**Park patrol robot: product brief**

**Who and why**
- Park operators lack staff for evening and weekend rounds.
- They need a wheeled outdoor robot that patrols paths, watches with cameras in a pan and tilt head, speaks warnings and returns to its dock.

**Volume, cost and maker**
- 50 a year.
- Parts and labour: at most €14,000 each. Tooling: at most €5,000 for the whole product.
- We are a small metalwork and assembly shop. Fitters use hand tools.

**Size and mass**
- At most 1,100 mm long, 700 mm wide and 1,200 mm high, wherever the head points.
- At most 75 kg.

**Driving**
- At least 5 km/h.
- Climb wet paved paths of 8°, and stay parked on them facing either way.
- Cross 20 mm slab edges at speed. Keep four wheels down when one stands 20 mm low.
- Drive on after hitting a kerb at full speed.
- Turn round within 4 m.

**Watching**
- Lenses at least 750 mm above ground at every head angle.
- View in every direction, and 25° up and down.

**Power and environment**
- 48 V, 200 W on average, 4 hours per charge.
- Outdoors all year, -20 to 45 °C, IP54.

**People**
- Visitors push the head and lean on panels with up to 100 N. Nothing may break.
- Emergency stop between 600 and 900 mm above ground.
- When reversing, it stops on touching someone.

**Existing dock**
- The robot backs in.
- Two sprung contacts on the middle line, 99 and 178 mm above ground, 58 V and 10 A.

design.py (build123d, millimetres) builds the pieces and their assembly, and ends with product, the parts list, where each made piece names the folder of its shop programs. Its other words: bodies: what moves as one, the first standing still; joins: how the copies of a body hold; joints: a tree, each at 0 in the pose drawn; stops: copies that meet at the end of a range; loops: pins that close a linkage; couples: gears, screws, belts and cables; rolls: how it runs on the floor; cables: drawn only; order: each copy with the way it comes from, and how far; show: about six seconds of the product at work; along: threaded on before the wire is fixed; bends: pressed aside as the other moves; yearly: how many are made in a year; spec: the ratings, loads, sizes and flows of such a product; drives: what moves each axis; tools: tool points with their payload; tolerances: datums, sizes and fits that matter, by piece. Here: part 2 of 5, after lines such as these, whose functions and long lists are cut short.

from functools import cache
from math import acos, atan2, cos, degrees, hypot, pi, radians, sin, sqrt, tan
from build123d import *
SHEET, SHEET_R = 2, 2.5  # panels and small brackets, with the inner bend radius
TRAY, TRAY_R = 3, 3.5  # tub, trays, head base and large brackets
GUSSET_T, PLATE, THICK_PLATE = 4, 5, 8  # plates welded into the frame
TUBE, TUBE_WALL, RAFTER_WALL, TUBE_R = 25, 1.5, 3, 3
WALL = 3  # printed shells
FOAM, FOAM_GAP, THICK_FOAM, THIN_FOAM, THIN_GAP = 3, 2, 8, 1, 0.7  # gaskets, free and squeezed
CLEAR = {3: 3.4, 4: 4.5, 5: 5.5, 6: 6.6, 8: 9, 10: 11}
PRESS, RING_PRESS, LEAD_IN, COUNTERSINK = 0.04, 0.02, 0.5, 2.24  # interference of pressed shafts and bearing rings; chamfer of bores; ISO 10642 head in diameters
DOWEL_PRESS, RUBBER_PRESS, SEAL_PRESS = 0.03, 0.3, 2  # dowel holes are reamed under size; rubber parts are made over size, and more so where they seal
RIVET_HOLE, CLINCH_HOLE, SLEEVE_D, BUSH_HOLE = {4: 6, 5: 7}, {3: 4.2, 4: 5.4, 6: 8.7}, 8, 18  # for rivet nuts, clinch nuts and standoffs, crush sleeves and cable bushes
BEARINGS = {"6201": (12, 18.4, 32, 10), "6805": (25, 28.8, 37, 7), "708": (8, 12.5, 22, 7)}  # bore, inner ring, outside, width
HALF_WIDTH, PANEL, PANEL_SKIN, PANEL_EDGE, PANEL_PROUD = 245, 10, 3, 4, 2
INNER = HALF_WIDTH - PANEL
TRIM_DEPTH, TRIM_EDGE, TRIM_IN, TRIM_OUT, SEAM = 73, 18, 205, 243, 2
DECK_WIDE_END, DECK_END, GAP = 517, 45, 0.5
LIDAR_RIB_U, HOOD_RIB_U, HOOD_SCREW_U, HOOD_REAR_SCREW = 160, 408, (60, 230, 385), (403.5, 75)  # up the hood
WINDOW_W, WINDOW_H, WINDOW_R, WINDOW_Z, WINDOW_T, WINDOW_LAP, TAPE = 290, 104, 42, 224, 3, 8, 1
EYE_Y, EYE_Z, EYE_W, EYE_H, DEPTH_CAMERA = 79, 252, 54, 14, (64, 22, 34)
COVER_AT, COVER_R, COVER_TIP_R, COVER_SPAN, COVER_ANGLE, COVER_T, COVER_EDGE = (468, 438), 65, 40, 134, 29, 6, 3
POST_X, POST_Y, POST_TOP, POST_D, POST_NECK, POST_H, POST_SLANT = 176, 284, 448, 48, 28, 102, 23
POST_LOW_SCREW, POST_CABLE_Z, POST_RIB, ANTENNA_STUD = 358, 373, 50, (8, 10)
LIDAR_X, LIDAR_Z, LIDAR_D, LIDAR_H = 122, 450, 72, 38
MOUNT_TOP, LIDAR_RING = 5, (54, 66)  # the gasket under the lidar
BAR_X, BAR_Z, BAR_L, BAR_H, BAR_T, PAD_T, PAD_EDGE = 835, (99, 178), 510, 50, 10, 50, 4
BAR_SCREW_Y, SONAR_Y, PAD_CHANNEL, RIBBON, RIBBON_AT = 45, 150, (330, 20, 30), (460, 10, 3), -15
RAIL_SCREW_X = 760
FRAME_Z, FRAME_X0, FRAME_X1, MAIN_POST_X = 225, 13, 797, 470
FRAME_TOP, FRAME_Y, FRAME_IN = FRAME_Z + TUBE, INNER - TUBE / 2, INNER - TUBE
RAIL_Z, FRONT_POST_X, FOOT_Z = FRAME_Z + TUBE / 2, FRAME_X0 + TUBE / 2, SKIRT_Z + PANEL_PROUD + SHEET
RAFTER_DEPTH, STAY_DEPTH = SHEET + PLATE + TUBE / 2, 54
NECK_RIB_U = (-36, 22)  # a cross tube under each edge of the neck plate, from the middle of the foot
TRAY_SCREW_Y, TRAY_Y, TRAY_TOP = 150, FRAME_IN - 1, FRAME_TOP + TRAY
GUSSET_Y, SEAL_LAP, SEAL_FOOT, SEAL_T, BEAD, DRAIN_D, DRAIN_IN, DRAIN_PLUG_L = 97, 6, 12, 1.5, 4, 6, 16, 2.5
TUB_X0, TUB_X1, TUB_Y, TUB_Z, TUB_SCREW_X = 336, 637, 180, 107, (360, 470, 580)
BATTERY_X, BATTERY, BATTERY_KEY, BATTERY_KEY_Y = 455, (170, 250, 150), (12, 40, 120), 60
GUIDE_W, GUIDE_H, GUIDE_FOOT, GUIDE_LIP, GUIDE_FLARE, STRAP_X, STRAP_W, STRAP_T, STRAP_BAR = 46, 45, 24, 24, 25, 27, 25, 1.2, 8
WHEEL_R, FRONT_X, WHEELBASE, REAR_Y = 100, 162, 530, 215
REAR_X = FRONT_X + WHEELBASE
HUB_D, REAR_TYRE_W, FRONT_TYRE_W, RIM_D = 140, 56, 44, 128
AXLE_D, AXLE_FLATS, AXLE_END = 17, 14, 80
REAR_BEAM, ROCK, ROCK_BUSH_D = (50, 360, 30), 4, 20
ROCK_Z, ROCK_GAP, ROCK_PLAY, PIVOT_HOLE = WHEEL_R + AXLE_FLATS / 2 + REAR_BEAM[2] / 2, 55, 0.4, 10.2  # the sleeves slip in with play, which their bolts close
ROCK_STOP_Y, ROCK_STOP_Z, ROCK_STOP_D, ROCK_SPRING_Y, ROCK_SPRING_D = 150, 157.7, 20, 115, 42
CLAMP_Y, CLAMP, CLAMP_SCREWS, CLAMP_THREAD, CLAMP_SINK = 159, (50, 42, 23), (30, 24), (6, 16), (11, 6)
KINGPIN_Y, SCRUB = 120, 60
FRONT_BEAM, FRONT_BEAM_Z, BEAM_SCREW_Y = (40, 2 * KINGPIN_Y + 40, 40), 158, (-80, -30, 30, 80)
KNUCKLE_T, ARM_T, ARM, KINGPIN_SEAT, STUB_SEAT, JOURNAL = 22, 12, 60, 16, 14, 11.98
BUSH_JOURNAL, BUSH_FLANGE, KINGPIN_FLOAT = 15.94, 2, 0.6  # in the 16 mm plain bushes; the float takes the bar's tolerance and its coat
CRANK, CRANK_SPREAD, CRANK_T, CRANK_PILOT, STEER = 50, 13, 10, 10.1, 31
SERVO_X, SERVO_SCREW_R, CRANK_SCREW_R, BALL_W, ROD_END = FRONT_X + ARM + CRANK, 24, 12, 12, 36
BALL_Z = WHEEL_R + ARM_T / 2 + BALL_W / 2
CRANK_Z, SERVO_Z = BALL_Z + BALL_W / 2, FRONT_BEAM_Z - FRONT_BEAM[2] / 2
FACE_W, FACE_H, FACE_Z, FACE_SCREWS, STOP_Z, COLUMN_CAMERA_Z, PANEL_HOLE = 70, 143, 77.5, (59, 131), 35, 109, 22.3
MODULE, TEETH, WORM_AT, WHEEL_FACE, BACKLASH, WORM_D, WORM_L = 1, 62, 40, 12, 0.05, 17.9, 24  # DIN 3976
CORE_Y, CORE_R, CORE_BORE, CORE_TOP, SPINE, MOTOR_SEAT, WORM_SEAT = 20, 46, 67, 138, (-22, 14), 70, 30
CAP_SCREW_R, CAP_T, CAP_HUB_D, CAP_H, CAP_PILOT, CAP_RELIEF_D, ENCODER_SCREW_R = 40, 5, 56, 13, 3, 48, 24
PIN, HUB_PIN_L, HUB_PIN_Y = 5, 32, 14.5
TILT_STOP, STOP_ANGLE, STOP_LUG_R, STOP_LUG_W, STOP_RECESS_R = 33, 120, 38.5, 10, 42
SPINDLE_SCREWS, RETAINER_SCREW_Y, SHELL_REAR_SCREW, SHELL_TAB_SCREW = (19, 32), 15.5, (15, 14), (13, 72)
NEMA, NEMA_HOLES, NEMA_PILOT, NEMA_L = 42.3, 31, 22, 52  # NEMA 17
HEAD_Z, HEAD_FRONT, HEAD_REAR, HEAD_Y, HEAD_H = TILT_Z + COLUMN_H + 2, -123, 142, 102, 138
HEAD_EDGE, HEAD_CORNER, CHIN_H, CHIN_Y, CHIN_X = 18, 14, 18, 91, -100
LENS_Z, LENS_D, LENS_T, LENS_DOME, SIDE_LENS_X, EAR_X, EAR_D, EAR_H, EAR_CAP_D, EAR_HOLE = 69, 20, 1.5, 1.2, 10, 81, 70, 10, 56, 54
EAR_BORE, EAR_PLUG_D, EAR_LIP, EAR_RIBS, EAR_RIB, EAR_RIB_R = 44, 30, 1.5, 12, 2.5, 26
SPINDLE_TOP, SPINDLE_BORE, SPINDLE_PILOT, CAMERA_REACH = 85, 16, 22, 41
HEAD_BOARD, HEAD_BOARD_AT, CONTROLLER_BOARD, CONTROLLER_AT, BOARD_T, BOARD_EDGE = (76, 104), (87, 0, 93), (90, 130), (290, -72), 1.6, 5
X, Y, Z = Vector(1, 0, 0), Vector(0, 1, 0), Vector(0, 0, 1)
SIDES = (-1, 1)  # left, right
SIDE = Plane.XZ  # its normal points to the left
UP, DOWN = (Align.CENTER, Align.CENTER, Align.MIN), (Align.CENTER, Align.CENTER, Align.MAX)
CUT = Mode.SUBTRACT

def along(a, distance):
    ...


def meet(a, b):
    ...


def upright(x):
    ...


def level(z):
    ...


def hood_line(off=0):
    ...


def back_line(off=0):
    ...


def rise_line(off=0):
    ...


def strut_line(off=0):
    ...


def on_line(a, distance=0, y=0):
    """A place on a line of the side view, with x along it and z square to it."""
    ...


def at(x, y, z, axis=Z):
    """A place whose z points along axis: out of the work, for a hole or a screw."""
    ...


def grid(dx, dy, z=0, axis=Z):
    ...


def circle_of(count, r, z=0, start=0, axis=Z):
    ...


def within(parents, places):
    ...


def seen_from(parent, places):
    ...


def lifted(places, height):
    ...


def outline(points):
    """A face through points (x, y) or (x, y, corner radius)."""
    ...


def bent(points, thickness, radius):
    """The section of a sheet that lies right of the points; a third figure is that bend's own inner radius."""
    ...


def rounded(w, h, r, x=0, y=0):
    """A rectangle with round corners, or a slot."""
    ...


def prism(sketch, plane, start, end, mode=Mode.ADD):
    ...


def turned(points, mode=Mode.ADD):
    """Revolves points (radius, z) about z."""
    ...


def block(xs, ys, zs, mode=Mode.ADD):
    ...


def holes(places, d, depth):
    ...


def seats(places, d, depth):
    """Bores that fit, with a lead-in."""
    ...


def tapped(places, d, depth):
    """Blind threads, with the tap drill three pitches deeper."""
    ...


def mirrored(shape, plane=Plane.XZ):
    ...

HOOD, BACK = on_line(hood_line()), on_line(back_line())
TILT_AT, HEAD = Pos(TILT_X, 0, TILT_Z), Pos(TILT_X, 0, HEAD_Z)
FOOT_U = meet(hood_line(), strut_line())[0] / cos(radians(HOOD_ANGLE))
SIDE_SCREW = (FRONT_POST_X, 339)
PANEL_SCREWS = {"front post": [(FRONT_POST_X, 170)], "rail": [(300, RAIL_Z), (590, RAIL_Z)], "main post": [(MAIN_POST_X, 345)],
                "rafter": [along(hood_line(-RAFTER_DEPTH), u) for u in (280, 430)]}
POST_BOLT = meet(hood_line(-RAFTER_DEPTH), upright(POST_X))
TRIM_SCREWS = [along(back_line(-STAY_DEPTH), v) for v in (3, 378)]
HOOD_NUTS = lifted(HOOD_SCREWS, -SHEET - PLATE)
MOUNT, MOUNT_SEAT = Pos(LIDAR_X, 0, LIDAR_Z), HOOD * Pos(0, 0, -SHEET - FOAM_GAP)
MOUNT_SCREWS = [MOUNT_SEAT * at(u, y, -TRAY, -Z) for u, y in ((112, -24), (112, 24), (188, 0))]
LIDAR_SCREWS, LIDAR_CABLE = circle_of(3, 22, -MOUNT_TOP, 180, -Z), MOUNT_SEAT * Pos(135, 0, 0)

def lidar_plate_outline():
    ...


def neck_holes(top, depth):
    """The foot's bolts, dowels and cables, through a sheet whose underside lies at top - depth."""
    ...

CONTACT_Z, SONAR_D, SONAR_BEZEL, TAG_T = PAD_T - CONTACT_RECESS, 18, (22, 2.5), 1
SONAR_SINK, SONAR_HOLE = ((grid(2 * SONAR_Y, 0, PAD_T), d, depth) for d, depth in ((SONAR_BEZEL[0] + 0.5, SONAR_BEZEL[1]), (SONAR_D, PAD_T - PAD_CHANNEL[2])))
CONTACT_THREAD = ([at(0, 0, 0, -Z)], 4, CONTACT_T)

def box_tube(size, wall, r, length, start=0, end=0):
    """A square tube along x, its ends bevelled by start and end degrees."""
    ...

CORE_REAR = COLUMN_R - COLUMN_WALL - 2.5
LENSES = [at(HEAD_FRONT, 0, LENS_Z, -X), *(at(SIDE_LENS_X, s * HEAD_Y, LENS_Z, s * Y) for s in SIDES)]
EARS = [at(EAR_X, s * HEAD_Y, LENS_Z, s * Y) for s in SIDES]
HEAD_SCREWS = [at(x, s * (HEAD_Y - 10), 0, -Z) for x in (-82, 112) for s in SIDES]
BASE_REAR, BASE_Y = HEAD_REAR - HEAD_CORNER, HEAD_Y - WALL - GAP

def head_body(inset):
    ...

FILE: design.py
def make_head_shell():
    with BuildPart() as part:
        add(head_body(0))
        add(head_body(WALL), mode=CUT)
        block((CHIN_X - 4, BASE_REAR + GAP), (WALL - HEAD_Y, HEAD_Y - WALL), (0, 2 * WALL), CUT)  # open below, for the base
        block((HEAD_FRONT, CHIN_X), (-CHIN_Y, CHIN_Y), (0, CHIN_H), CUT)
        for screw in HEAD_SCREWS:
            p = screw.position
            block((p.X - 5, p.X + 5), (p.Y * 0.945, p.Y * 1.08), (TRAY, TRAY + 10))
        holes(lifted(HEAD_SCREWS, -TRAY), 4, 10)
        holes(LENSES, LENS_D - 4, WALL)
        holes(LENSES, LENS_D + 0.3, LENS_T)
        holes(EARS, EAR_HOLE + 0.4, WALL)
    return part.part


def make_ear():
    """A black ring, open all round between ribs. Its cone fills the room before the loudspeaker, which is bonded to the spigot, and turns the sound outward."""
    bore, plug, low, high = EAR_BORE / 2, EAR_PLUG_D / 2, EAR_LIP, EAR_H - EAR_LIP
    outside = [(bore, -WALL), (EAR_HOLE / 2, -WALL), (EAR_HOLE / 2, 0), (EAR_D / 2, 0), (EAR_D / 2 - 1, 3), (EAR_CAP_D / 2 + 1, EAR_H)]
    cone = [(plug, EAR_H), (plug, 4.5), (4, -3), (0, -3), (0, -5), (5, -5), (plug + 2, 3), (bore + 2, high)]
    with BuildPart() as part:
        turned([*outside, *cone, (EAR_RIB_R, high), (EAR_RIB_R, low), (bore + 2, low), (bore, low - 2)])
        with BuildSketch() as windows:
            Circle(EAR_D / 2)
            Circle(EAR_RIB_R - 1, mode=CUT)
            with PolarLocations(EAR_RIB_R, EAR_RIBS, 180 / EAR_RIBS):
                Rectangle(EAR_RIB_R, EAR_RIB, mode=CUT)
        prism(windows.sketch, Plane.XY, low, high, CUT)
    return part.part


def make_ear_cap():
    r = EAR_PLUG_D / 2 - 0.2
    with BuildPart() as part:
        turned([(0, 0), (r - 2, 0), (r - 2, -2), (r, -2), (r, 0), (EAR_CAP_D / 2, 0), (EAR_CAP_D / 2, 2.5, 1.5), (0, 2.5)])
    return part.part


def make_lens_window():
    """Bought; domed, to shed the rain."""
    r, clear = LENS_D / 2, LENS_D / 2 - 2
    with BuildPart() as part:
        with BuildSketch(Plane.XZ):
            with BuildLine():
                outer, inner = (TangentArc((0, LENS_DOME - drop), (clear, -drop), tangent=(1, 0)) for drop in (0, LENS_T))
                Polyline(outer @ 1, (r, 0), (r, -LENS_T), inner @ 1)
                Line(inner @ 0, outer @ 0)
            make_face()
        revolve(axis=Axis.Z)
    return part.part


# ---------------------------------------------------------------- Wheels, bought
def make_hub_motor_stator():
    """Axle, windings and brake; z points outward from the tyre's middle."""
    with BuildPart() as part:
        turned([(0, 30), (AXLE_D / 2, 30), (AXLE_D / 2, 4), (44, 4), (44, 17), (60, 17), (60, -17), (44, -17), (44, -4), (34, -4), (34, -21), (AXLE_D / 2, -21), (AXLE_D / 2, -AXLE_END), (5, -AXLE_END), (5, -30), (0, -30)])
        for s in SIDES:
            block((-AXLE_D, AXLE_D), (s * AXLE_FLATS / 2, s * AXLE_D), (-AXLE_END, -33), CUT)
        block((7, 58), (-5, 5), (-34.5, -32))  # the brake's release lever, behind the beam
        block((52, 58), (-5, 5), (-62, -32))
    return part.part


def make_hub_motor_rotor():
    r, w, bore = HUB_D / 2, REAR_TYRE_W / 2, AXLE_D / 2 + 0.05
    with BuildPart() as part:
        turned([(0, w + 11), (14, w + 11), (15, w + 10), (47, w + 9, 8), (54, w), (r, w, 2), (r, -w, 2), (26, -w), (24, -w - 3), (bore, -w - 3), (bore, -22),
                (60.6, -22), (60.6, 22), (bore, 22), (bore, 31), (0, 31)])
        holes(circle_of(6, r - 8, w, 30), 6, 2)  # the cover's screws
    return part.part


def make_rear_tyre():
    """Solid, with a ring of cushioning cells in each side wall."""
    r, w = HUB_D / 2, REAR_TYRE_W / 2
    groove = lambda z: [(WHEEL_R, z - 1.5), (WHEEL_R - 2, z - 1), (WHEEL_R - 2, z + 1), (WHEEL_R, z + 1.5)]
    with BuildPart() as part:
        turned([(r, -w), (WHEEL_R, -w, 16), *groove(-7), *groove(7), (WHEEL_R, w, 16), (r, w)])
        with BuildSketch() as cells:
            with PolarLocations(r + 12, 32):
                SlotOverall(14, 7)
        for s in SIDES:
            prism(cells.sketch, Plane.XY, *sorted((s * 14, s * w)), CUT)
    return part.part


def make_front_rim():
    """Open-faced, with seats for two 6201 bearings."""
    r, seat = RIM_D / 2, BEARINGS["6201"][2] / 2 - RING_PRESS
    with BuildPart() as part:
        turned([(seat, 20), (21, 20), (22, 4), (r - 5, 4), (r - 4, 17), (r, 17), (r, -17), (r - 4, -17), (r - 5, -4), (22, -4), (21, -20), (seat, -20), (seat, -10), (13, -10), (13, 10), (seat, 10)])
        with BuildSketch() as windows:
            with PolarLocations(44, 8):
                Trapezoid(28, 24, 72, rotation=90)
            fillet(windows.vertices(), 4)
        prism(windows.sketch, Plane.XY, -5, 5, CUT)
    return part.part


def make_front_tyre():
    r, w = RIM_D / 2, FRONT_TYRE_W / 2
    with BuildPart() as part:
        turned([(r, 4 - w), (r + 8, -w, 8), (WHEEL_R, -w, w - 1), (WHEEL_R, w, w - 1), (r + 8, w, 8), (r, w - 4)])
        with BuildSketch() as ribs:  # shallow grooves round each side wall
            with PolarLocations(r + 15, 32):
                SlotOverall(20, 2)
        for s in SIDES:
            prism(ribs.sketch, Plane.XY, *sorted((s * (w - 2), s * w)), CUT)
    return part.part


# ---------------------------------------------------------------- Sensors and fittings in view, bought
def make_lidar():
    r = LIDAR_D / 2
    with BuildPart() as part:
        turned([(0, 0), (r + 1, 0), (r + 1, 10), (r - 1, 11), (r - 1, LIDAR_H - 7), (r, LIDAR_H - 6), (r, LIDAR_H, 3), (0, LIDAR_H)])
        prism(rounded(36, 24, 4, r + 10), Plane.XY, 0, 11)  # plug housing
        holes(lifted(LIDAR_SCREWS, -MOUNT_TOP), 3, 7)
    return part.part


def make_antenna():
    with BuildPart() as part:
        turned([(0, -ANTENNA_STUD[1]), (ANTENNA_STUD[0] / 2, -ANTENNA_STUD[1]), (ANTENNA_STUD[0] / 2, 0), (20, 0), (20, 5), (19, 6), (18, 39, 4), (0, 39)])
    return part.part


def make_stop_button():
    with BuildPart() as part:
        turned([(0, -32), (10, -32), (10, -14), (11, -14), (11, 0), (23, 0), (23, 4, 1.5), (11, 6), (11, 12), (0, 12)])
    return part.part


def make_stop_button_cap():
    with BuildPart() as part:
        turned([(0, 12), (9, 12), (9, 16), (15, 17), (15, 25, 4), (0, 27)])
    return part.part


def make_stop_button_guard():
    with BuildPart() as part:
        turned([(23, 0), (25, 0), (25, 22), (23, 22)])
        block((-30, 30), (-13, 13), (7, 22), CUT)
    return part.part


def make_column_camera():
    with BuildPart() as part:
        turned([(0, -30), (10, -30), (10, -14), (11, -14), (11, 0), (25, 0), (25, 5), (23, 5), (23, 10, 1), (19, 10), (17, 7), (0, 9)])
    return part.part


REAR_WHEELS = [Location((REAR_X, s * REAR_Y, WHEEL_R), (-90 * s, 0, 0)) for s in SIDES]
FRONT_WHEELS = [Location((FRONT_X, s * (KINGPIN_Y + SCRUB), WHEEL_R), (-90 * s, 0, 0)) for s in SIDES]
PANELS = [Pos(0, s * INNER, 0) for s in SIDES]
COVERS = [on_line((*COVER_AT, COVER_ANGLE), 0, s * HALF_WIDTH) * Rot(-90 * s, 0, 0) for s in SIDES]
POSTS = [Location((POST_X, s * POST_Y, POST_TOP), (0, 0, 90 + 90 * s)) for s in SIDES]
BARS = [Plane((BAR_X, 0, z), x_dir=Y, z_dir=X).location for z in BAR_Z]
WINDOW = Plane((PANEL_PROUD + SHEET + TAPE, 0, WINDOW_Z), x_dir=Y, z_dir=X).location
EAR_PLACES = [Plane(e.position, x_dir=-Z, z_dir=s * Y).location for e, s in zip(EARS, SIDES)]


# ---------------------------------------------------------------- Frame
class Member:
    """A frame tube in the side view: its axis, and the lines that cut its two ends."""

    def __init__(self, axis, start, end, sleeves=(), nuts=(), thread=5, wall=TUBE_WALL):
        a, b = meet(axis, start), meet(axis, end)
        self.line, self.length = (*a, axis[2]), hypot(b[0] - a[0], b[1] - a[1])
        self.bevels = [90 - (cut[2] - axis[2]) % 180 for cut in (start, end)]
        self.places = [on_line(self.line, 0, s * FRAME_Y) for s in SIDES]
        self.sleeves = seen_from(on_line(self.line), [at(x, TUBE / 2, z, Y) for x, z in sleeves])
        self.nuts = seen_from(on_line(self.line), [at(x, s * TUBE / 2, z, s * Y) for x, z in nuts for s in SIDES])  # in both walls, so that left and right are one piece
        self.nut_hole, self.wall = RIVET_HOLE[thread], wall

    def cut(self):
        box_tube(TUBE, self.wall, TUBE_R, self.length, *self.bevels)
        if self.sleeves:
            holes(self.sleeves, SLEEVE_D, TUBE)
        if self.nuts:
            seats(self.nuts, self.nut_hole, self.wall)


FRAME_OUT, FRAME_UNDER, STAY_UNDER = hood_line(TUBE / 2 - RAFTER_DEPTH), hood_line(-TUBE / 2 - RAFTER_DEPTH), back_line(-STAY_DEPTH - TUBE / 2)
FRONT_POST = Member(upright(FRONT_POST_X), level(FOOT_Z), FRAME_OUT, PANEL_SCREWS["front post"], [SIDE_SCREW], 4)
RAIL = Member(level(RAIL_Z), upright(FRAME_X0 + TUBE), upright(FRAME_X1), PANEL_SCREWS["rail"], [(RAIL_SCREW_X, RAIL_Z)])
RAFTER = Member(hood_line(-RAFTER_DEPTH), upright(FRAME_X0 + TUBE), STAY_UNDER, [*PANEL_SCREWS["rafter"], POST_BOLT], wall=RAFTER_WALL)  # they carry the neck
MAIN_POST = Member(upright(MAIN_POST_X), level(FRAME_TOP), FRAME_UNDER, PANEL_SCREWS["main post"])
STAY = Member(back_line(-STAY_DEPTH), FRAME_OUT, rise_line(WALL + GAP), (), TRIM_SCREWS)
TAIL_POST = Member(upright(FRAME_X1 - TUBE / 2), level(FRAME_TOP), STAY_UNDER)
CHEEK_X = [REAR_X + s * (ROCK_GAP + PLATE) / 2 for s in SIDES]
FRONT_CHEEK_X = FRONT_X - FRONT_BEAM[0] / 2 - THICK_PLATE
CROSS_X = [FRONT_CHEEK_X - TUBE / 2, TUB_X0 + 1.5, *(x + s * (PLATE + TUBE) / 2 for x, s in zip(CHEEK_X, SIDES))]
LIDAR_RIB, HOOD_RIB, *NECK_RIBS = (HOOD * Location((u, -FRAME_IN, -RAFTER_DEPTH), (0, 0, 90)) for u in (LIDAR_RIB_U, HOOD_RIB_U, *(FOOT_U + rib for rib in NECK_RIB_U)))
CROSS_TUBES = [LIDAR_RIB * Rot(180, 0, 0), *(Location((x, -FRAME_IN, RAIL_Z), (0, 0, 90)) for x in CROSS_X), Location((FRONT_POST_X, -FRAME_IN, FOOT_Z + TUBE / 2), (0, 0, 90)),
               *(rib * Rot(180, 0, 0) for rib in NECK_RIBS)]  # the holes of those between the rafters face down, as vents
RAFTER_NUTS, RIB_NUTS = seen_from(RAFTER.places[0], HOOD_NUTS[:len(HOOD_SCREW_U)]), seen_from(HOOD_RIB, HOOD_NUTS[-2:])
TRAY_SCREWS = [at(x, s * TRAY_SCREW_Y, TRAY_TOP) for x in CROSS_X for s in SIDES]
TUB_SCREWS = [at(x, s * FRAME_Y, FRAME_Z - TRAY, -Z) for s in SIDES for x in TUB_SCREW_X]
RAIL_NUTS, CROSS_NUTS = seen_from(RAIL.places[0], lifted(TUB_SCREWS[:3], -TRAY)), [at(FRAME_IN + s * TRAY_SCREW_Y, 0, TUBE / 2) for s in SIDES]


def make_front_post():
    with BuildPart() as part:
        FRONT_POST.cut()
    return part.part


def make_rail():
    with BuildPart() as part:
        RAIL.cut()
        seats(RAIL_NUTS, RIVET_HOLE[5], TUBE_WALL)
    return part.part


def make_rafter():
    with BuildPart() as part:
        RAFTER.cut()
        seats(RAFTER_NUTS, RIVET_HOLE[4], RAFTER_WALL)
    return part.part


def make_main_post():
    with BuildPart() as part:
        MAIN_POST.cut()
    return part.part


def make_stay():
    with BuildPart() as part:
        STAY.cut()
    return part.part


def make_tail_post():
    with BuildPart() as part:
        TAIL_POST.cut()
    return part.part


def make_cross_tube():
    with BuildPart() as part:
        box_tube(TUBE, TUBE_WALL, TUBE_R, 2 * FRAME_IN)
        seats(CROSS_NUTS, RIVET_HOLE[5], TUBE_WALL)
    return part.part


def make_hood_rib():
    """Between the rafters, under the seam of hood and deck."""
    with BuildPart() as part:
        box_tube(TUBE, TUBE_WALL, TUBE_R, 2 * FRAME_IN)
        seats(RIB_NUTS, RIVET_HOLE[4], TUBE_WALL)
    return part.part


def make_lidar_plate():
    """Lies on the cross tube between the rafters."""
    with BuildPart() as part:
        prism(lidar_plate_outline(), Plane.XY, -TRAY, 0)
        holes(seen_from(MOUNT_SEAT, MOUNT_SCREWS), CLEAR[4], TRAY)
        holes(seen_from(MOUNT_SEAT, [LIDAR_CABLE]), GROMMET_HOLE, TRAY)
    return part.part


def make_tube_plug():
    bore = TUBE - 2 * TUBE_WALL
    with BuildPart() as part:
        prism(rounded(TUBE, TUBE, TUBE_R), Plane.XY, 0, 2)
        prism(rounded(bore - 1, bore - 1, 2), Plane.XY, -12, 0)
        for z in (-4, -7, -10):  # ribs
            prism(rounded(bore + 0.1, bore + 0.1, 2), Plane.XY, z, z + 1)
        prism(rounded(bore - 4, bore - 4, 1), Plane.XY, -12, 0, CUT)
    return part.part


def make_neck_plate():
    """Lies across the rafters, under the deck; the two cross tubes under its edges take the neck's pitching."""
    half = [(-42, INNER - 6, 3), (18, INNER - 6, 3), (18, TRIM_IN - 8, 4), (36, TRIM_IN - 8, 4)]
    with BuildPart() as part:
        prism(outline(half + [(u, -y, r) for u, y, r in half[::-1]]), Plane.XY, -PLATE, 0)
        neck_holes(Pos(), PLATE)
    return part.part


def symmetric(half):
    return outline(half + [(-p[0], *p[1:]) for p in half[::-1] if p[0]])


BEAM_BOLTS = [at(FRONT_CHEEK_X, y, FRONT_BEAM_Z, -X) for y in BEAM_SCREW_Y]
ROCK_AT = at(CHEEK_X[1] + PLATE / 2, 0, ROCK_Z, X)
ROCK_STOPS = [at(CHEEK_X[1] + PLATE / 2, s * y, ROCK_STOP_Z, X) for y in (ROCK_STOP_Y, ROCK_SPRING_Y) for s in SIDES]
BRACKET_X, BRACKET_Y, BRACKET_FOOT = CHEEK_X[1] + PLATE / 2, 65, 97
BRACKET_SCREWS = [at(BRACKET_X + TRAY, s * (BRACKET_Y + 20), z, X) for s in SIDES for z in (150, 190)]
CHEEK = Plane((0, 0, 0), x_dir=Y, z_dir=X)


CHEEK_LOW, CHEEK_TOP = FRONT_BEAM_Z - 17, FRAME_TOP - 4
GUSSETS = [Pos(0, s * GUSSET_Y, 0) for s in SIDES]


def make_front_cheek():
    """Lies on a cross tube from rail to rail, and carries the front beam; its gussets take a kerb's blow."""
    with BuildPart() as part:
        prism(symmetric([(GUSSET_Y + 11, CHEEK_LOW, 8), (150, FRAME_Z, 20), (FRAME_IN, FRAME_Z), (FRAME_IN, CHEEK_TOP)]), CHEEK, 0, THICK_PLATE)
        holes(within(Pos(-FRONT_CHEEK_X, 0, 0), BEAM_BOLTS), CLEAR[8], THICK_PLATE)
    return part.part


def make_front_gusset():
    """From the cheek to the cross tube in the nose."""
    nose = FRAME_X0 + TUBE
    points = [(FRONT_CHEEK_X, CHEEK_LOW + 3), (FRONT_CHEEK_X, FRAME_Z), (CROSS_X[0] - TUBE / 2 + TUBE_R, FRAME_Z), (nose, FOOT_Z + TUBE - TUBE_R), (nose, FOOT_Z + TUBE_R)]
    with BuildPart() as part:
        prism(outline(points), SIDE, -GUSSET_T / 2, GUSSET_T / 2)
    return part.part


def make_rear_gusset():
    """From the cheek, over the front beam, to the cross tube at the tub."""
    front, rear, low = FRONT_CHEEK_X + THICK_PLATE, CROSS_X[1] - TUBE / 2, FRONT_BEAM_Z + FRONT_BEAM[2] / 2 + 3
    with BuildPart() as part:
        prism(outline([(front, low), (front + FRONT_BEAM[0], low, 20), (rear, FRAME_Z + TUBE_R), (rear, CHEEK_TOP), (front, CHEEK_TOP)]), SIDE, -GUSSET_T / 2, GUSSET_T / 2)
    return part.part


def make_rear_cheek():
    """Two of them carry the rocking axle's pivot, springs and stops; the pivot's holes are drilled in line after welding."""
    home = Pos(-BRACKET_X + PLATE / 2, 0, 0)
    with BuildPart() as part:
        prism(symmetric([(22, ROCK_Z - 20, 20), (ROCK_STOP_Y + 14, ROCK_STOP_Z - 14, 14), (ROCK_STOP_Y + 14, FRAME_TOP - 7, 3)]), CHEEK, -PLATE / 2, PLATE / 2)
        holes([home * ROCK_AT], PIVOT_HOLE, PLATE)
        holes(within(home, ROCK_STOPS), CLEAR[8], PLATE)
        holes(within(home, lifted(BRACKET_SCREWS, -TRAY)), 5, PLATE)
        for window in (rounded(124, 62, 20, 0, 181), *(rounded(46, 36, 12, s * 125, 196) for s in SIDES)):
            prism(window, CHEEK, -PLATE, PLATE, CUT)
    return part.part


BATTERY_AT = Pos(BATTERY_X, 0, TUB_Z + TRAY)
TUB_FLOOR, ACROSS = TUB_Z + TRAY, Rot(0, 0, 90)
CONVERTER, CONVERTERS = (62, 100, 32), [Pos(590, s * 75, TUB_FLOOR) for s in SIDES]
SIDE_UNIT, CHOPPER_AT, CHARGER_AT = (36, 76, 34), *(Pos(400, s * 152, TUB_FLOOR) * ACROSS for s in SIDES)
BATTERY_FUSE, BATTERY_FUSE_AT = (28, 40, 20), BATTERY_AT * Pos(58, 0, BATTERY[2])
# The front guide stands where the battery's rib would come down if it were turned round
GUIDES = [BATTERY_AT * Location((x, y, 0), (0, 0, turn)) for x, y, turn in (
    *((STRAP_X, s * (BATTERY[1] / 2 + GAP), 90 * s) for s in SIDES), (BATTERY[0] / 2 + GAP, 0, 0), (-BATTERY[0] / 2 - GAP, -BATTERY_KEY_Y, 180))]
GUIDE_SCREWS = within(Pos(16, 0, 0), grid(0, 28, SHEET))


def lugs(size):
    """The screws of a bought case, through a lug at each end."""
    return grid(0, size[1] + 14, 2)


def case_screws(*units):
    return [p for size, places in units for p in within(places, lugs(size))]


TUB_CASE_SCREWS = case_screws((CONVERTER, CONVERTERS), (SIDE_UNIT, [CHOPPER_AT, CHARGER_AT])) + within(GUIDES, GUIDE_SCREWS)


LIP_LINE = (0, GUIDE_H, 90 - GUIDE_FLARE)
LIP_END = on_line(LIP_LINE, GUIDE_LIP)


def make_battery_guide():
    """The battery stands against x = 0; the lip leads it in, and its slot takes the strap."""
    with BuildPart() as part:
        prism(bent([(GUIDE_FOOT, 0), (0, 0), (0, GUIDE_H), along(LIP_LINE, GUIDE_LIP)], SHEET, SHEET_R), SIDE, -GUIDE_W / 2, GUIDE_W / 2)
        prism(rounded(3, STRAP_W + 5, 1.5, -STRAP_BAR - 1.5), Plane(LIP_END), -SHEET, 0, CUT)
        holes(GUIDE_SCREWS, CLEAR[4], SHEET)
    return part.part


def make_battery_strap():
    """Each half is looped round the bar of a side guide and stitched to itself; they buckle over the battery."""
    side, top = BATTERY[1] / 2, BATTERY[2] + STRAP_T
    y, z = along(LIP_LINE, GUIDE_LIP)
    half = [(side + y + 2.5, z), (side + 2, top)]
    bar = (STRAP_BAR, SHEET)
    with BuildPart() as part:
        prism(bent([*((-y, z) for y, z in half), *half[::-1]], STRAP_T, 0.5), Plane.YZ, -STRAP_W / 2, STRAP_W / 2)
        for guide in seen_from(BATTERY_AT * Pos(STRAP_X, 0, 0), GUIDES[:2]):
            middle = Plane(guide * LIP_END * Pos(-STRAP_BAR / 2, 0, -SHEET / 2) * Rot(90, 0, 0))
            prism(rounded(*(size + 2 * STRAP_T for size in bar), STRAP_T), middle, -STRAP_W / 2, STRAP_W / 2)
            prism(rounded(*bar, 0), middle, -STRAP_W / 2, STRAP_W / 2, CUT)
        block((-STRAP_W / 2 - 2, STRAP_W / 2 + 2), (-105, -65), (top - STRAP_T / 2, top + 3))  # buckle
    return part.part


TUB_ENDS = [Pos(TUB_X0, 0, 0), Pos(TUB_X1, 0, 0) * Rot(0, 0, 180)]


@cache
def make_tub():
    """A hat section under the rails. Its end walls lap the sides, and it drains on the middle line, away from the tyres."""
    top, floor, side, bend = FRAME_Z, TUB_Z + TRAY, TUB_Y - TRAY, TRAY + TRAY_R + GAP
    wall = [(2 - INNER, top), (-side, top), (-side, TUB_Z + bend)]
    hat = [*wall[:2], (-side, floor), (side, floor), (side, top), (INNER - 2, top)]
    ends = [(TUB_X1, top - GAP), (TUB_X1, TUB_Z), (TUB_X0, TUB_Z), (TUB_X0, top - GAP)]
    with BuildPart() as part:
        prism(bent(hat, TRAY, TRAY_R), Plane.YZ, TUB_X0 + bend + TRAY, TUB_X1 - bend - TRAY)
        prism(bent(ends, TRAY, TRAY_R), SIDE, bend - side, side - bend)
        for path in (wall, [(-y, z) for y, z in wall[::-1]]):
            prism(bent(path, TRAY, TRAY_R), Plane.YZ, TUB_X0 + TRAY + GAP, TUB_X1 - TRAY - GAP)
        for x in (TUB_X0, TUB_X1 - TRAY):
            block((x, x + TRAY), (-TUB_Y, TUB_Y), (TUB_Z + bend, top - GAP))
        holes(TUB_SCREWS, CLEAR[5], TRAY)
        holes(lifted(TUB_CASE_SCREWS, -2), CLINCH_HOLE[4], TRAY)
        holes(within(TUB_ENDS, [at(DRAIN_IN, 0, floor)]), DRAIN_D, TRAY)
    return part.part


def make_tub_seal():
    """Seam sealer round an end wall, whose outside is x = 0: it fills the corner reliefs and the seams, up to the cross tube."""
    outer, relief = TRAY + TRAY_R, 2 * TRAY + TRAY_R + GAP
    with BuildPart() as part:
        prism(outline([(-TUB_Y, TUB_Z, outer), (TUB_Y, TUB_Z, outer), (TUB_Y, FRAME_Z), (-TUB_Y, FRAME_Z)]), Plane.YZ, 0, relief + 1)
        prism(outline([(0, TUB_Z, outer), (2 * relief, TUB_Z), (2 * relief, FRAME_Z), (0, FRAME_Z)]), SIDE, -TUB_Y, TUB_Y, Mode.INTERSECT)
        block((TRAY, 2 * relief), (relief + 1 - TUB_Y, TUB_Y - relief - 1), (TUB_Z, FRAME_Z), CUT)
        block((TRAY + BEAD, 2 * relief), (-TUB_Y, TUB_Y), (TUB_Z + relief, FRAME_Z), CUT)
        block((0, TRAY), (relief + 1 - TUB_Y, TUB_Y - relief - 1), (TUB_Z, FRAME_Z - GAP), CUT)
        prism(outline([(0, FRAME_Z - BEAD), (0, FRAME_Z), (-BEAD, FRAME_Z)]), SIDE, -TUB_Y, TUB_Y)
        add(TUB_ENDS[0].inverse() * make_tub(), mode=CUT)
    return part.part


COMPUTER, COMPUTER_AT = (110, 130, 56), Pos(162, -70, TRAY_TOP)
ROUTER, ROUTER_AT = (90, 100, 28), Pos(162, 85, TRAY_TOP)
IMU, IMU_AT = (40, 40, 20), Pos(300, 36, TRAY_TOP)
SAFETY, SAFETY_AT = (30, 90, 50), Pos(150, 182, TRAY_TOP) * ACROSS
BLOCK, BLOCK_AT, NECK_SOCKETS = (30, 50, 26), Pos(180, -182, TRAY_TOP) * ACROSS, [Pos(285, s * 178, TRAY_TOP) * ACROSS for s in SIDES]
DRIVER, DRIVERS = (76, 110, 34), [Pos(REAR_X, s * 130, TRAY_TOP) for s in SIDES]
CONTACTOR, CONTACTOR_AT = (40, 50, 44), Pos(765, -55, TRAY_TOP)
FUSES, FUSES_AT = (40, 50, 28), Pos(765, 55, TRAY_TOP)
PRECHARGE, PRECHARGE_AT = (40, 60, 24), Pos(678, 0, TRAY_TOP)
SMALL_FUSES, SMALL_FUSES_AT = (26, 30, 18), Pos(715, 0, TRAY_TOP)
FAN_AT, FAN = Pos(60, 0, TRAY_TOP), (80, 71.5, 25)  # in the nose: its air crosses computer, battery and drivers, and leaves by the tail
FRONT_CASE_SCREWS = case_screws((COMPUTER, COMPUTER_AT), (ROUTER, ROUTER_AT), (IMU, IMU_AT), (SAFETY, SAFETY_AT), (BLOCK, [BLOCK_AT, *NECK_SOCKETS]))
REAR_CASE_SCREWS = case_screws((DRIVER, DRIVERS), (CONTACTOR, CONTACTOR_AT), (FUSES, FUSES_AT), (PRECHARGE, PRECHARGE_AT), (SMALL_FUSES, SMALL_FUSES_AT))

CASE_SCREWS = FRONT_CASE_SCREWS + REAR_CASE_SCREWS + TUB_CASE_SCREWS
FAN_SCREWS = within(FAN_AT, grid(FAN[1], FAN[1], FAN[2]))
EYES = [Pos(WINDOW.position.X + WINDOW_T + FOAM_GAP, s * EYE_Y, TRAY_TOP) for s in SIDES]
EYE_SCREWS = within(Pos(42, 0, 0), grid(0, 44, 2))
STANDOFF_L = 14  # clinched in the tray, flush with its underside
CONTROLLER = Pos(*CONTROLLER_AT, FRAME_TOP + STANDOFF_L)
CONTROLLER_HOLES = grid(CONTROLLER_BOARD[0] - 2 * BOARD_EDGE, CONTROLLER_BOARD[1] - 2 * BOARD_EDGE, BOARD_T)
GROMMETS = [at(SERVO_X, 78, TRAY_TOP), *(at(772, y, TRAY_TOP) for y in (-117, 117, 0))]
GROMMET_HOLE, TAIL_WAY, TRAY_SPLIT, TERMINAL_PITCH, TERMINAL_H, SOCKET_H = 20, 3, 500, 14, 6, 5
TAIL_WAYS, LIDAR_WAYS = ((-5, 4), (0, 3), (5, 3)), ((0, 2.5, 4), (0, -2.5, 3))  # x and diameter of charge, ribbon switch and sonar cables; x, y and diameter of the lidar's


def tray_holes(front):
    def mine(places):
        return [at(p.position.X, p.position.Y, TRAY_TOP) for p in places if (p.position.X < TRAY_SPLIT) == front]

    for places, d in ((TRAY_SCREWS, CLEAR[5]), (FRONT_CASE_SCREWS + REAR_CASE_SCREWS + FAN_SCREWS, CLINCH_HOLE[4]), (GROMMETS, GROMMET_HOLE), (within(EYES, EYE_SCREWS), 3),
                      (within(CONTROLLER, CONTROLLER_HOLES), CLINCH_HOLE[3])):
        if mine(places):
            holes(mine(places), d, TRAY)


def make_front_tray():
    """Floor over the front wheels, for the computer, router and controller. It closes up to the nose, and round the front posts."""
    x0, x1, post = PANEL_PROUD + SHEET + GAP, CROSS_X[1] + TUBE / 2, FRAME_X0 - GAP
    half = [(x0, INNER - 1, 1), (post, INNER - 1, 1), (post, TRAY_Y, 1), (x1, TRAY_Y, 3)]
    with BuildPart() as part:
        prism(outline(half + [(x, -y, r) for x, y, r in half[::-1]]), Plane.XY, FRAME_TOP, TRAY_TOP)
        prism(rounded(2 * (TAPE + WINDOW_T), WINDOW_W + 2 * (WINDOW_LAP + GAP), 1, x0), Plane.XY, FRAME_TOP, TRAY_TOP, CUT)
        for eye in EYES:  # the depth cameras hang in notches
            prism(rounded(2 * (DEPTH_CAMERA[2] + GAP), DEPTH_CAMERA[0] + 2 * GAP, 1, eye.position.X, eye.position.Y), Plane.XY, FRAME_TOP, TRAY_TOP, CUT)
        tray_holes(True)
        for y in range(-30, 31, 10):  # air inlet
            prism(rounded(round(2 * sqrt((FAN[0] / 2 - 3) ** 2 - y ** 2)) - 4, 7, 3.5, FAN_AT.position.X, y), Plane.XY, FRAME_TOP, TRAY_TOP, CUT)
    return part.part


@cache
def make_left_tray_seal():
    """Stuck on the rail and notched for the front post; its lip presses on the tray's edge, against the tyre's spray."""
    lip, web, top = TRAY_Y - SEAL_LAP, FRAME_IN + 1, TRAY_TOP + SEAL_T
    profile = [(lip, TRAY_TOP - RUBBER_PRESS), (TRAY_Y, TRAY_TOP), (web, TRAY_TOP), (web, FRAME_TOP), (web + SEAL_FOOT, FRAME_TOP), (web + SEAL_FOOT, FRAME_TOP + SEAL_T),
               (web + SEAL_T, FRAME_TOP + SEAL_T), (web + SEAL_T, top), (TRAY_Y, top), (lip, top - 1)]
    with BuildPart() as part:
        prism(outline([(-y, z) for y, z in profile]), Plane.YZ, FRAME_X0 - GAP, CROSS_X[1] + TUBE / 2)
        block((0, FRAME_X0 + TUBE), (-INNER, -FRAME_IN), (FRAME_TOP, top), CUT)
    return part.part


def make_right_tray_seal():
    return mirrored(make_left_tray_seal())


def make_inlet_filter():
    with BuildPart() as part:
        Cylinder(FAN[0] / 2 + 2, 5, align=DOWN)
    return part.part


def make_rear_tray():
    """Floor over the rear axle and heat spreader for the drivers, bent up at the tail and along the rails against the tyres' spray."""
    top, start, tail, bend = FRAME_TOP + 22, CROSS_X[2] - TUBE / 2, FRAME_X1 + TRAY, TRAY + TRAY_R + GAP
    with BuildPart() as part:
        prism(bent([(tail, top), (tail, FRAME_TOP), (start, FRAME_TOP)], TRAY, TRAY_R), SIDE, bend - TRAY_Y, TRAY_Y - bend)
        prism(bent([(TRAY_Y, top), (TRAY_Y, FRAME_TOP), (-TRAY_Y, FRAME_TOP), (-TRAY_Y, top)], TRAY, TRAY_R), Plane.YZ, start, tail - bend)
        tray_holes(False)
    return part.part


BAR_SCREWS = within(BARS, grid(2 * BAR_SCREW_Y, 0, BAR_T))
SONARS = within(BARS[1], lifted(SONAR_SINK[0], BAR_T - SONAR_BEZEL[1]))
CONTACTS = lifted(BARS, BAR_T + CONTACT_Z)
TAGS = within(CONTACTS, CONTACT_THREAD[0])


def make_bumper_bracket():
    y, foot, low, top = BRACKET_Y, BRACKET_X + TRAY, BAR_Z[0] - 15, BAR_Z[1] + BAR_H / 2
    hat = [(foot, BRACKET_FOOT), (foot, y), (BAR_X, y), (BAR_X, -y), (foot, -y), (foot, -BRACKET_FOOT)]
    with BuildPart() as part:
        prism(bent(hat, TRAY, TRAY_R), Plane.XY, low, top)
        prism(outline([(BRACKET_X, low), (BAR_X - 22, low), (foot + 16, 138), (BRACKET_X, 138)]), SIDE, -BRACKET_FOOT, BRACKET_FOOT, CUT)
        holes(BRACKET_SCREWS, CLEAR[5], TRAY)
        holes(lifted(BAR_SCREWS, -BAR_T), CLINCH_HOLE[6], TRAY)
        holes(BARS, BUSH_HOLE, TRAY)
    return part.part


# ---------------------------------------------------------------- Rear axle
REAR_AXLE = Pos(REAR_X, 0, ROCK_Z)
CLAMPS = [Pos(REAR_X, s * CLAMP_Y, ROCK_Z - REAR_BEAM[2] / 2 - 1) for s in SIDES]
CLAMP_HOLES = grid(*CLAMP_SCREWS, -CLAMP[2], -Z)
ROCK_BUSHES = [at(s * REAR_BEAM[0] / 2, 0, 0, s * X) for s in SIDES]
BEAM_THREADS = within([Pos(0, s * CLAMP_Y, -REAR_BEAM[2] / 2) for s in SIDES], grid(*CLAMP_SCREWS, 0, -Z))


def make_rear_beam():
    with BuildPart() as part:
        Box(*REAR_BEAM)
        seats(ROCK_BUSHES, ROCK_BUSH_D, REAR_BEAM[0])
        tapped(BEAM_THREADS, *CLAMP_THREAD)
    return part.part


CLAMP_SLOT = (AXLE_D + 0.2, AXLE_FLATS - 1)


def make_motor_clamp():
    """Its slot is 1 shallower than the axle's flats, so that the screws, tightened to 5 N m, squeeze them."""
    with BuildPart() as part:
        prism(rounded(*CLAMP[:2], 4), Plane.XY, -CLAMP[2], 0)
        Box(CLAMP_SLOT[0], CLAMP[1], CLAMP_SLOT[1], align=DOWN, mode=CUT)
        holes(CLAMP_HOLES, CLEAR[6], CLAMP[2])
        holes(CLAMP_HOLES, *CLAMP_SINK)
    return part.part


def ring(bore, outside, length, lead=0, lead_in=0):
    """The profile of a plain ring that stands on z = 0, with chamfers outside and inside."""
    a, b = bore / 2, outside / 2
    return list(dict.fromkeys([(a, lead_in), (a + lead_in, 0), (b - lead, 0), (b, lead), (b, length - lead), (b - lead, length), (a + lead_in, length), (a, length - lead_in)]))


ROCK_SLEEVE = ROCK_GAP - ROCK_PLAY
SLEEVE_FOOT = -PLATE - ROCK_GAP + ROCK_PLAY / 2  # under the bolts' heads
SLEEVE_PROFILE = ring(PIVOT_HOLE, 15.92, ROCK_SLEEVE, 2 * LEAD_IN)


def make_pivot_sleeve():
    with BuildPart() as part:
        turned(SLEEVE_PROFILE)
    return part.part


def make_rock_bush():
    r = (ROCK_BUSH_D + PRESS) / 2
    with BuildPart() as part:
        turned([(8, -14), (r - 0.5, -14), (r, -13), (r, 0), (12, 0), (12, BUSH_FLANGE), (8.5, BUSH_FLANGE), (8, BUSH_FLANGE - 0.5)])
    return part.part


def make_rubber_bush(d):
    with BuildPart() as part:
        turned([(4.1, 0), (6, 0), (6, 2), (d / 2, 2), (d / 2, ROCK_SLEEVE - 2), (6, ROCK_SLEEVE - 2), (6, ROCK_SLEEVE), (4.1, ROCK_SLEEVE)])
    return part.part


# ---------------------------------------------------------------- Front axle and steering
FRONT_AXLE = Pos(FRONT_X, 0, FRONT_BEAM_Z)
KINGPINS = [Pos(FRONT_X, s * KINGPIN_Y, WHEEL_R) for s in SIDES]
KNUCKLES = [k * Rot(90 - 90 * s, 0, 0) for k, s in zip(KINGPINS, SIDES)]
KNUCKLE_BLOCK, STUB_COLLAR, HUB_HALF = 14, 4, 20
KNUCKLE_NOSE = SCRUB - HUB_HALF - STUB_COLLAR
KINGPIN_LOW, KINGPIN_HIGH = (FRONT_BEAM_Z - WHEEL_R + s * (FRONT_BEAM[2] / 2 + BUSH_FLANGE) + KINGPIN_FLOAT * (s > 0) for s in SIDES)
KINGPIN_WASHER = (10.5, 20, 2)
KINGPIN_BUSHES = [at(FRONT_X, s * KINGPIN_Y, FRONT_BEAM_Z + k * FRONT_BEAM[2] / 2, k * Z) for s in SIDES for k in SIDES]
SERVO = Pos(SERVO_X, 0, SERVO_Z)
SERVO_SCREWS = circle_of(4, SERVO_SCREW_R, -PLATE, 45, -Z)
SERVO_PLATE_SCREWS = within(Pos(FRONT_X - SERVO_X, 0, 0), grid(22, 110, -PLATE, -Z))
STEER_STOPS = [at(-18, s * 46.3, -PLATE, -Z) for s in SIDES]  # the crank meets these screws' heads at 31.6 degrees, before a tyre meets a side panel
CRANK_AT = Pos(SERVO_X, 0, CRANK_Z)
CRANK_SCREWS, CRANK_DOWELS, CRANK_DOWEL_L = circle_of(4, CRANK_SCREW_R, 0, 45, -Z), circle_of(2, CRANK_SCREW_R, 0, 0, -Z), 16  # the dowels carry the torque
ROD_X, ROD_L = FRONT_X + ARM, KINGPIN_Y - CRANK_SPREAD
ROD_ENDS = [Location((ROD_X, s * y, BALL_Z), (0, 0, 90 * s * way)) for s in SIDES for y, way in ((CRANK_SPREAD, 1), (KINGPIN_Y, -1))]


BEAM_SEATS, BEAM_SEAT_D = seen_from(FRONT_AXLE, KINGPIN_BUSHES), ROCK_BUSH_D
FRONT_BEAM_THREADS = [(seen_from(FRONT_AXLE, lifted(BEAM_BOLTS, -THICK_PLATE)), 8, 20), (seen_from(FRONT_AXLE, within(SERVO, lifted(SERVO_PLATE_SCREWS, -PLATE))), 5, 13)]
KNUCKLE_SEATS, STUB_AT, BALL_THREAD = [at(0, 0, s * KNUCKLE_T / 2, s * Z) for s in SIDES], at(0, KNUCKLE_NOSE, 0, Y), ([at(ARM, 0, ARM_T / 2)], 8, ARM_T)


def make_front_beam():
    with BuildPart() as part:
        Box(*FRONT_BEAM)
        seats(BEAM_SEATS, BEAM_SEAT_D, FRONT_BEAM[2])
        for thread in FRONT_BEAM_THREADS:
            tapped(*thread)
    return part.part


def knuckle_plan():
    b = KNUCKLE_BLOCK
    return outline([(-b, -b, 6), (b, -b, 20), (ARM + 10, -9, 8), (ARM + 10, 9, 8), (b, b, 7), (b, KNUCKLE_NOSE, 2), (-b, KNUCKLE_NOSE, 2)])


def make_knuckle():
    """The stub points along +y, the steering arm along +x; turned over, it serves the other side."""
    b = KNUCKLE_BLOCK
    with BuildPart() as part:
        prism(knuckle_plan(), Plane.XY, -KNUCKLE_T / 2, KNUCKLE_T / 2)
        for s in SIDES:
            block((b, 2 * ARM), (-SCRUB, SCRUB), (s * ARM_T / 2, s * KNUCKLE_T), CUT)
        seats(KNUCKLE_SEATS, KINGPIN_SEAT, KNUCKLE_T)
        seats([STUB_AT], STUB_SEAT, KNUCKLE_NOSE)
        holes(*BALL_THREAD)
    return part.part


PIN_THREAD, PIN_THREAD_L, RELIEF, RELIEF_D, SEAT_RELIEF = 10, 14, 2.5, 7.8, 0.3


def pin_profile(seat, collar, journal, seat_from, collar_from, shoulder, end):
    """A pressed seat, a collar, a journal from shoulder to end, and a thread; seat and thread end in reliefs."""
    r, j, c, m, top = (seat + PRESS) / 2, journal / 2, collar / 2, PIN_THREAD / 2, end + PIN_THREAD_L
    seat_to = collar_from - (collar - seat) / 2
    return [(0, seat_from), (r - 0.5, seat_from), (r, seat_from + 1.5), (r, seat_to), (r - SEAT_RELIEF, seat_to), (r - SEAT_RELIEF, collar_from),
            (c, collar_from), (c, shoulder - 1), (c - 1, shoulder), (j, shoulder), (j, end - 1.5), (j - 0.5, end - 1),
            (RELIEF_D / 2, end - 1), (RELIEF_D / 2, end - 1 + RELIEF), (m, end - 1 + RELIEF), (m, top - 1), (m - 1, top), (0, top)]


KINGPIN_PROFILE = pin_profile(KINGPIN_SEAT, 24, BUSH_JOURNAL, -KNUCKLE_T / 2, KNUCKLE_T / 2, KINGPIN_LOW, KINGPIN_HIGH + 1)  # its washer is clamped on the journal's end
STUB_PROFILE = pin_profile(STUB_SEAT, 19, JOURNAL, 12 - SCRUB, KNUCKLE_NOSE - SCRUB, -HUB_HALF, HUB_HALF)


def make_kingpin():
    with BuildPart() as part:
        turned(KINGPIN_PROFILE)
    return part.part


def make_stub_axle():
    with BuildPart() as part:
        turned(STUB_PROFILE)
    return part.part


WHEEL_SPACER = 2 * (HUB_HALF - BEARINGS["6201"][3])
WHEEL_SPACER_PROFILE = ring(12.2, 16, WHEEL_SPACER)


def make_wheel_spacer():
    with BuildPart() as part:
        turned(WHEEL_SPACER_PROFILE)
    return part.part


def make_servo_plate():
    front = FRONT_X - SERVO_X - FRONT_BEAM[0] / 2
    with BuildPart() as part:
        prism(outline([(front, -66, 6), (-8, -66, 12), (36, -24, 12), (36, 24, 12), (-8, 66, 12), (front, 66, 6)]), Plane.XY, -PLATE, 0)
        prism(rounded(76, 64, 12, -78), Plane.XY, -PLATE, 0, CUT)
        holes([at(0, 0, 0)], 36, PLATE)
        holes(SERVO_SCREWS, CLEAR[4], PLATE)
        holes(SERVO_PLATE_SCREWS, CLEAR[5], PLATE)
        holes(STEER_STOPS, PIVOT_HOLE, PLATE)
    return part.part


def make_steering_crank():
    tip = CRANK_SPREAD + 10
    with BuildPart() as part:
        prism(outline([(19, -19, 18), (19, 19, 18), (-CRANK - 10, tip, 9), (-CRANK - 10, -tip, 9)]), Plane.XY, 0, CRANK_T)
        holes([at(0, 0, CRANK_T)], CRANK_PILOT, CRANK_T)
        holes(CRANK_SCREWS, CLEAR[4], CRANK_T)
        holes(CRANK_DOWELS, PIN - DOWEL_PRESS, CRANK_T)
        holes([at(-CRANK, s * CRANK_SPREAD, CRANK_T) for s in SIDES], 8, CRANK_T)
    return part.part


SERVO_OUT = CRANK_Z + CRANK_T - SERVO_Z


def make_steering_servo():
    """Its safety clutch lies between gear and output, so that a kerb slips it; the encoder reads the output."""
    with BuildPart() as part:
        turned([(17.1, 0), (28.5, 0), (28.5, 67, 3), (0, 67), (0, 8), (17.1, 8)])
        block((-12, 12), (20, 34), (36, 48))  # socket
        holes(lifted(SERVO_SCREWS, -PLATE), 4, 9)
    return part.part


def make_servo_output():
    with BuildPart() as part:
        turned([(0, SERVO_OUT - 4), (5, SERVO_OUT - 4), (5, SERVO_OUT), (17, SERVO_OUT), (17, 7.9), (0, 7.9)])
        holes(within(Pos(0, 0, SERVO_OUT), CRANK_SCREWS), 4, 10)
        holes(within(Pos(0, 0, SERVO_OUT), CRANK_DOWELS), PIN + 0.02, 8)
    return part.part


def make_rod_end():
    """SI8T/K, its shank along +x."""
    with BuildPart() as part:
        Cylinder(12, 9)
        revolve(outline([(10, 0), (10, 4), (17, 4.5), (20, 6.25), (ROD_END, 6.25), (ROD_END, 0)]), Axis.X)
        with Locations(at(ROD_END - 3.5, 0, 0, X) * Rot(0, 0, 90)):
            Box(13, 14, 7)
        Sphere(7.95, mode=CUT)
        holes([at(ROD_END, 0, 0, X)], 8, 17)
    return part.part


def make_rod_end_ball():
    with BuildPart() as part:
        Sphere(7.9)
        Box(20, 20, BALL_W, mode=Mode.INTERSECT)
        Cylinder(4, BALL_W, mode=CUT)
    return part.part


# ---------------------------------------------------------------- Tilt drive
CAPS = [Rot(-90 * s, 0, 0) * Pos(0, 0, CORE_Y) for s in SIDES]
CAP_SCREWS, ENCODER_SCREWS = circle_of(3, CAP_SCREW_R, CAP_T, 60), circle_of(3, ENCODER_SCREW_R, 3)
WORM = Pos(WORM_AT, 0, 0)
TILT_MOTOR = WORM * Pos(0, 0, MOTOR_SEAT) * Rot(180, 0, 0)
MOTOR_HOLES = grid(NEMA_HOLES, NEMA_HOLES)
RETAINER_SCREWS = [at(WORM_AT, s * RETAINER_SCREW_Y, -WORM_SEAT - PLATE, -Z) for s in SIDES]
SPINDLE, SPINDLE_FLANGE = Pos(0, 0, CORE_TOP), 5
SPINDLE_HOLES = grid(*SPINDLE_SCREWS, SPINDLE_FLANGE)
COUPLING_Z, CORE_WINDOW = 46, (-4, 108)
SHAFT, WORM_WHEEL = on_line(strut_line()), TILT_AT * Rot(-90, 0, 0)
CLUTCH = WORM_WHEEL * Rot(0, 0, STOP_ANGLE)
STOP_RECESS, STOP_RECESS_DEPTH = Plane(CAPS[1] * Rot(0, 0, STOP_ANGLE)), CORE_Y - WHEEL_FACE / 2 + 1


def core_outline():
    """Round about the wheel, with a block for the worm and a spine up to the pan spindle; notched for the stop button."""
    front, rear = SPINE
    start, end = (-sqrt(CORE_R ** 2 - 20 ** 2), 20), (25, -sqrt(CORE_R ** 2 - 25 ** 2))
    with BuildSketch() as sketch:
        add(outline([(0, 0), end, (25, -WORM_SEAT, 3.5), (53, -WORM_SEAT), (CORE_REAR, 0), (CORE_REAR, MOTOR_SEAT, 2), (rear, MOTOR_SEAT, 4.5), (rear, CORE_TOP),
                     (front, CORE_TOP), (front, 46, 8), (-32, 36), (-32, 20, 4.5), start]))
        with BuildLine():
            ThreePointArc(start, (0, -CORE_R), end)
            Polyline(end, (0, 0), start)
        make_face()
    return sketch.sketch


CORE_WINDOWS = ([at(x, CORE_Y, z, Y) for x, z in ((WORM_AT, COUPLING_Z), CORE_WINDOW)], 24, 2 * CORE_Y)  # for the coupling's screws, and for the cables
CAMERA_WAY = ([at(SPINE[0], 0, COLUMN_CAMERA_Z, -X)], 16, CORE_WINDOW[0] - SPINE[0])
COUPLING_WAY, SPINDLE_WAY = ([at(WORM_AT, 0, MOTOR_SEAT)], 20, MOTOR_SEAT - WORM_SEAT), ([SPINDLE], SPINDLE_BORE, CORE_TOP - CORE_WINDOW[1])
WORM_BORE = ([at(WORM_AT, 0, -WORM_SEAT, -Z)], BEARINGS["708"][2] + 0.02, 2 * WORM_SEAT)
CORE_PILOTS = [(COUPLING_WAY[0], NEMA_PILOT + 0.1, 3), ([SPINDLE], SPINDLE_PILOT, 4)]
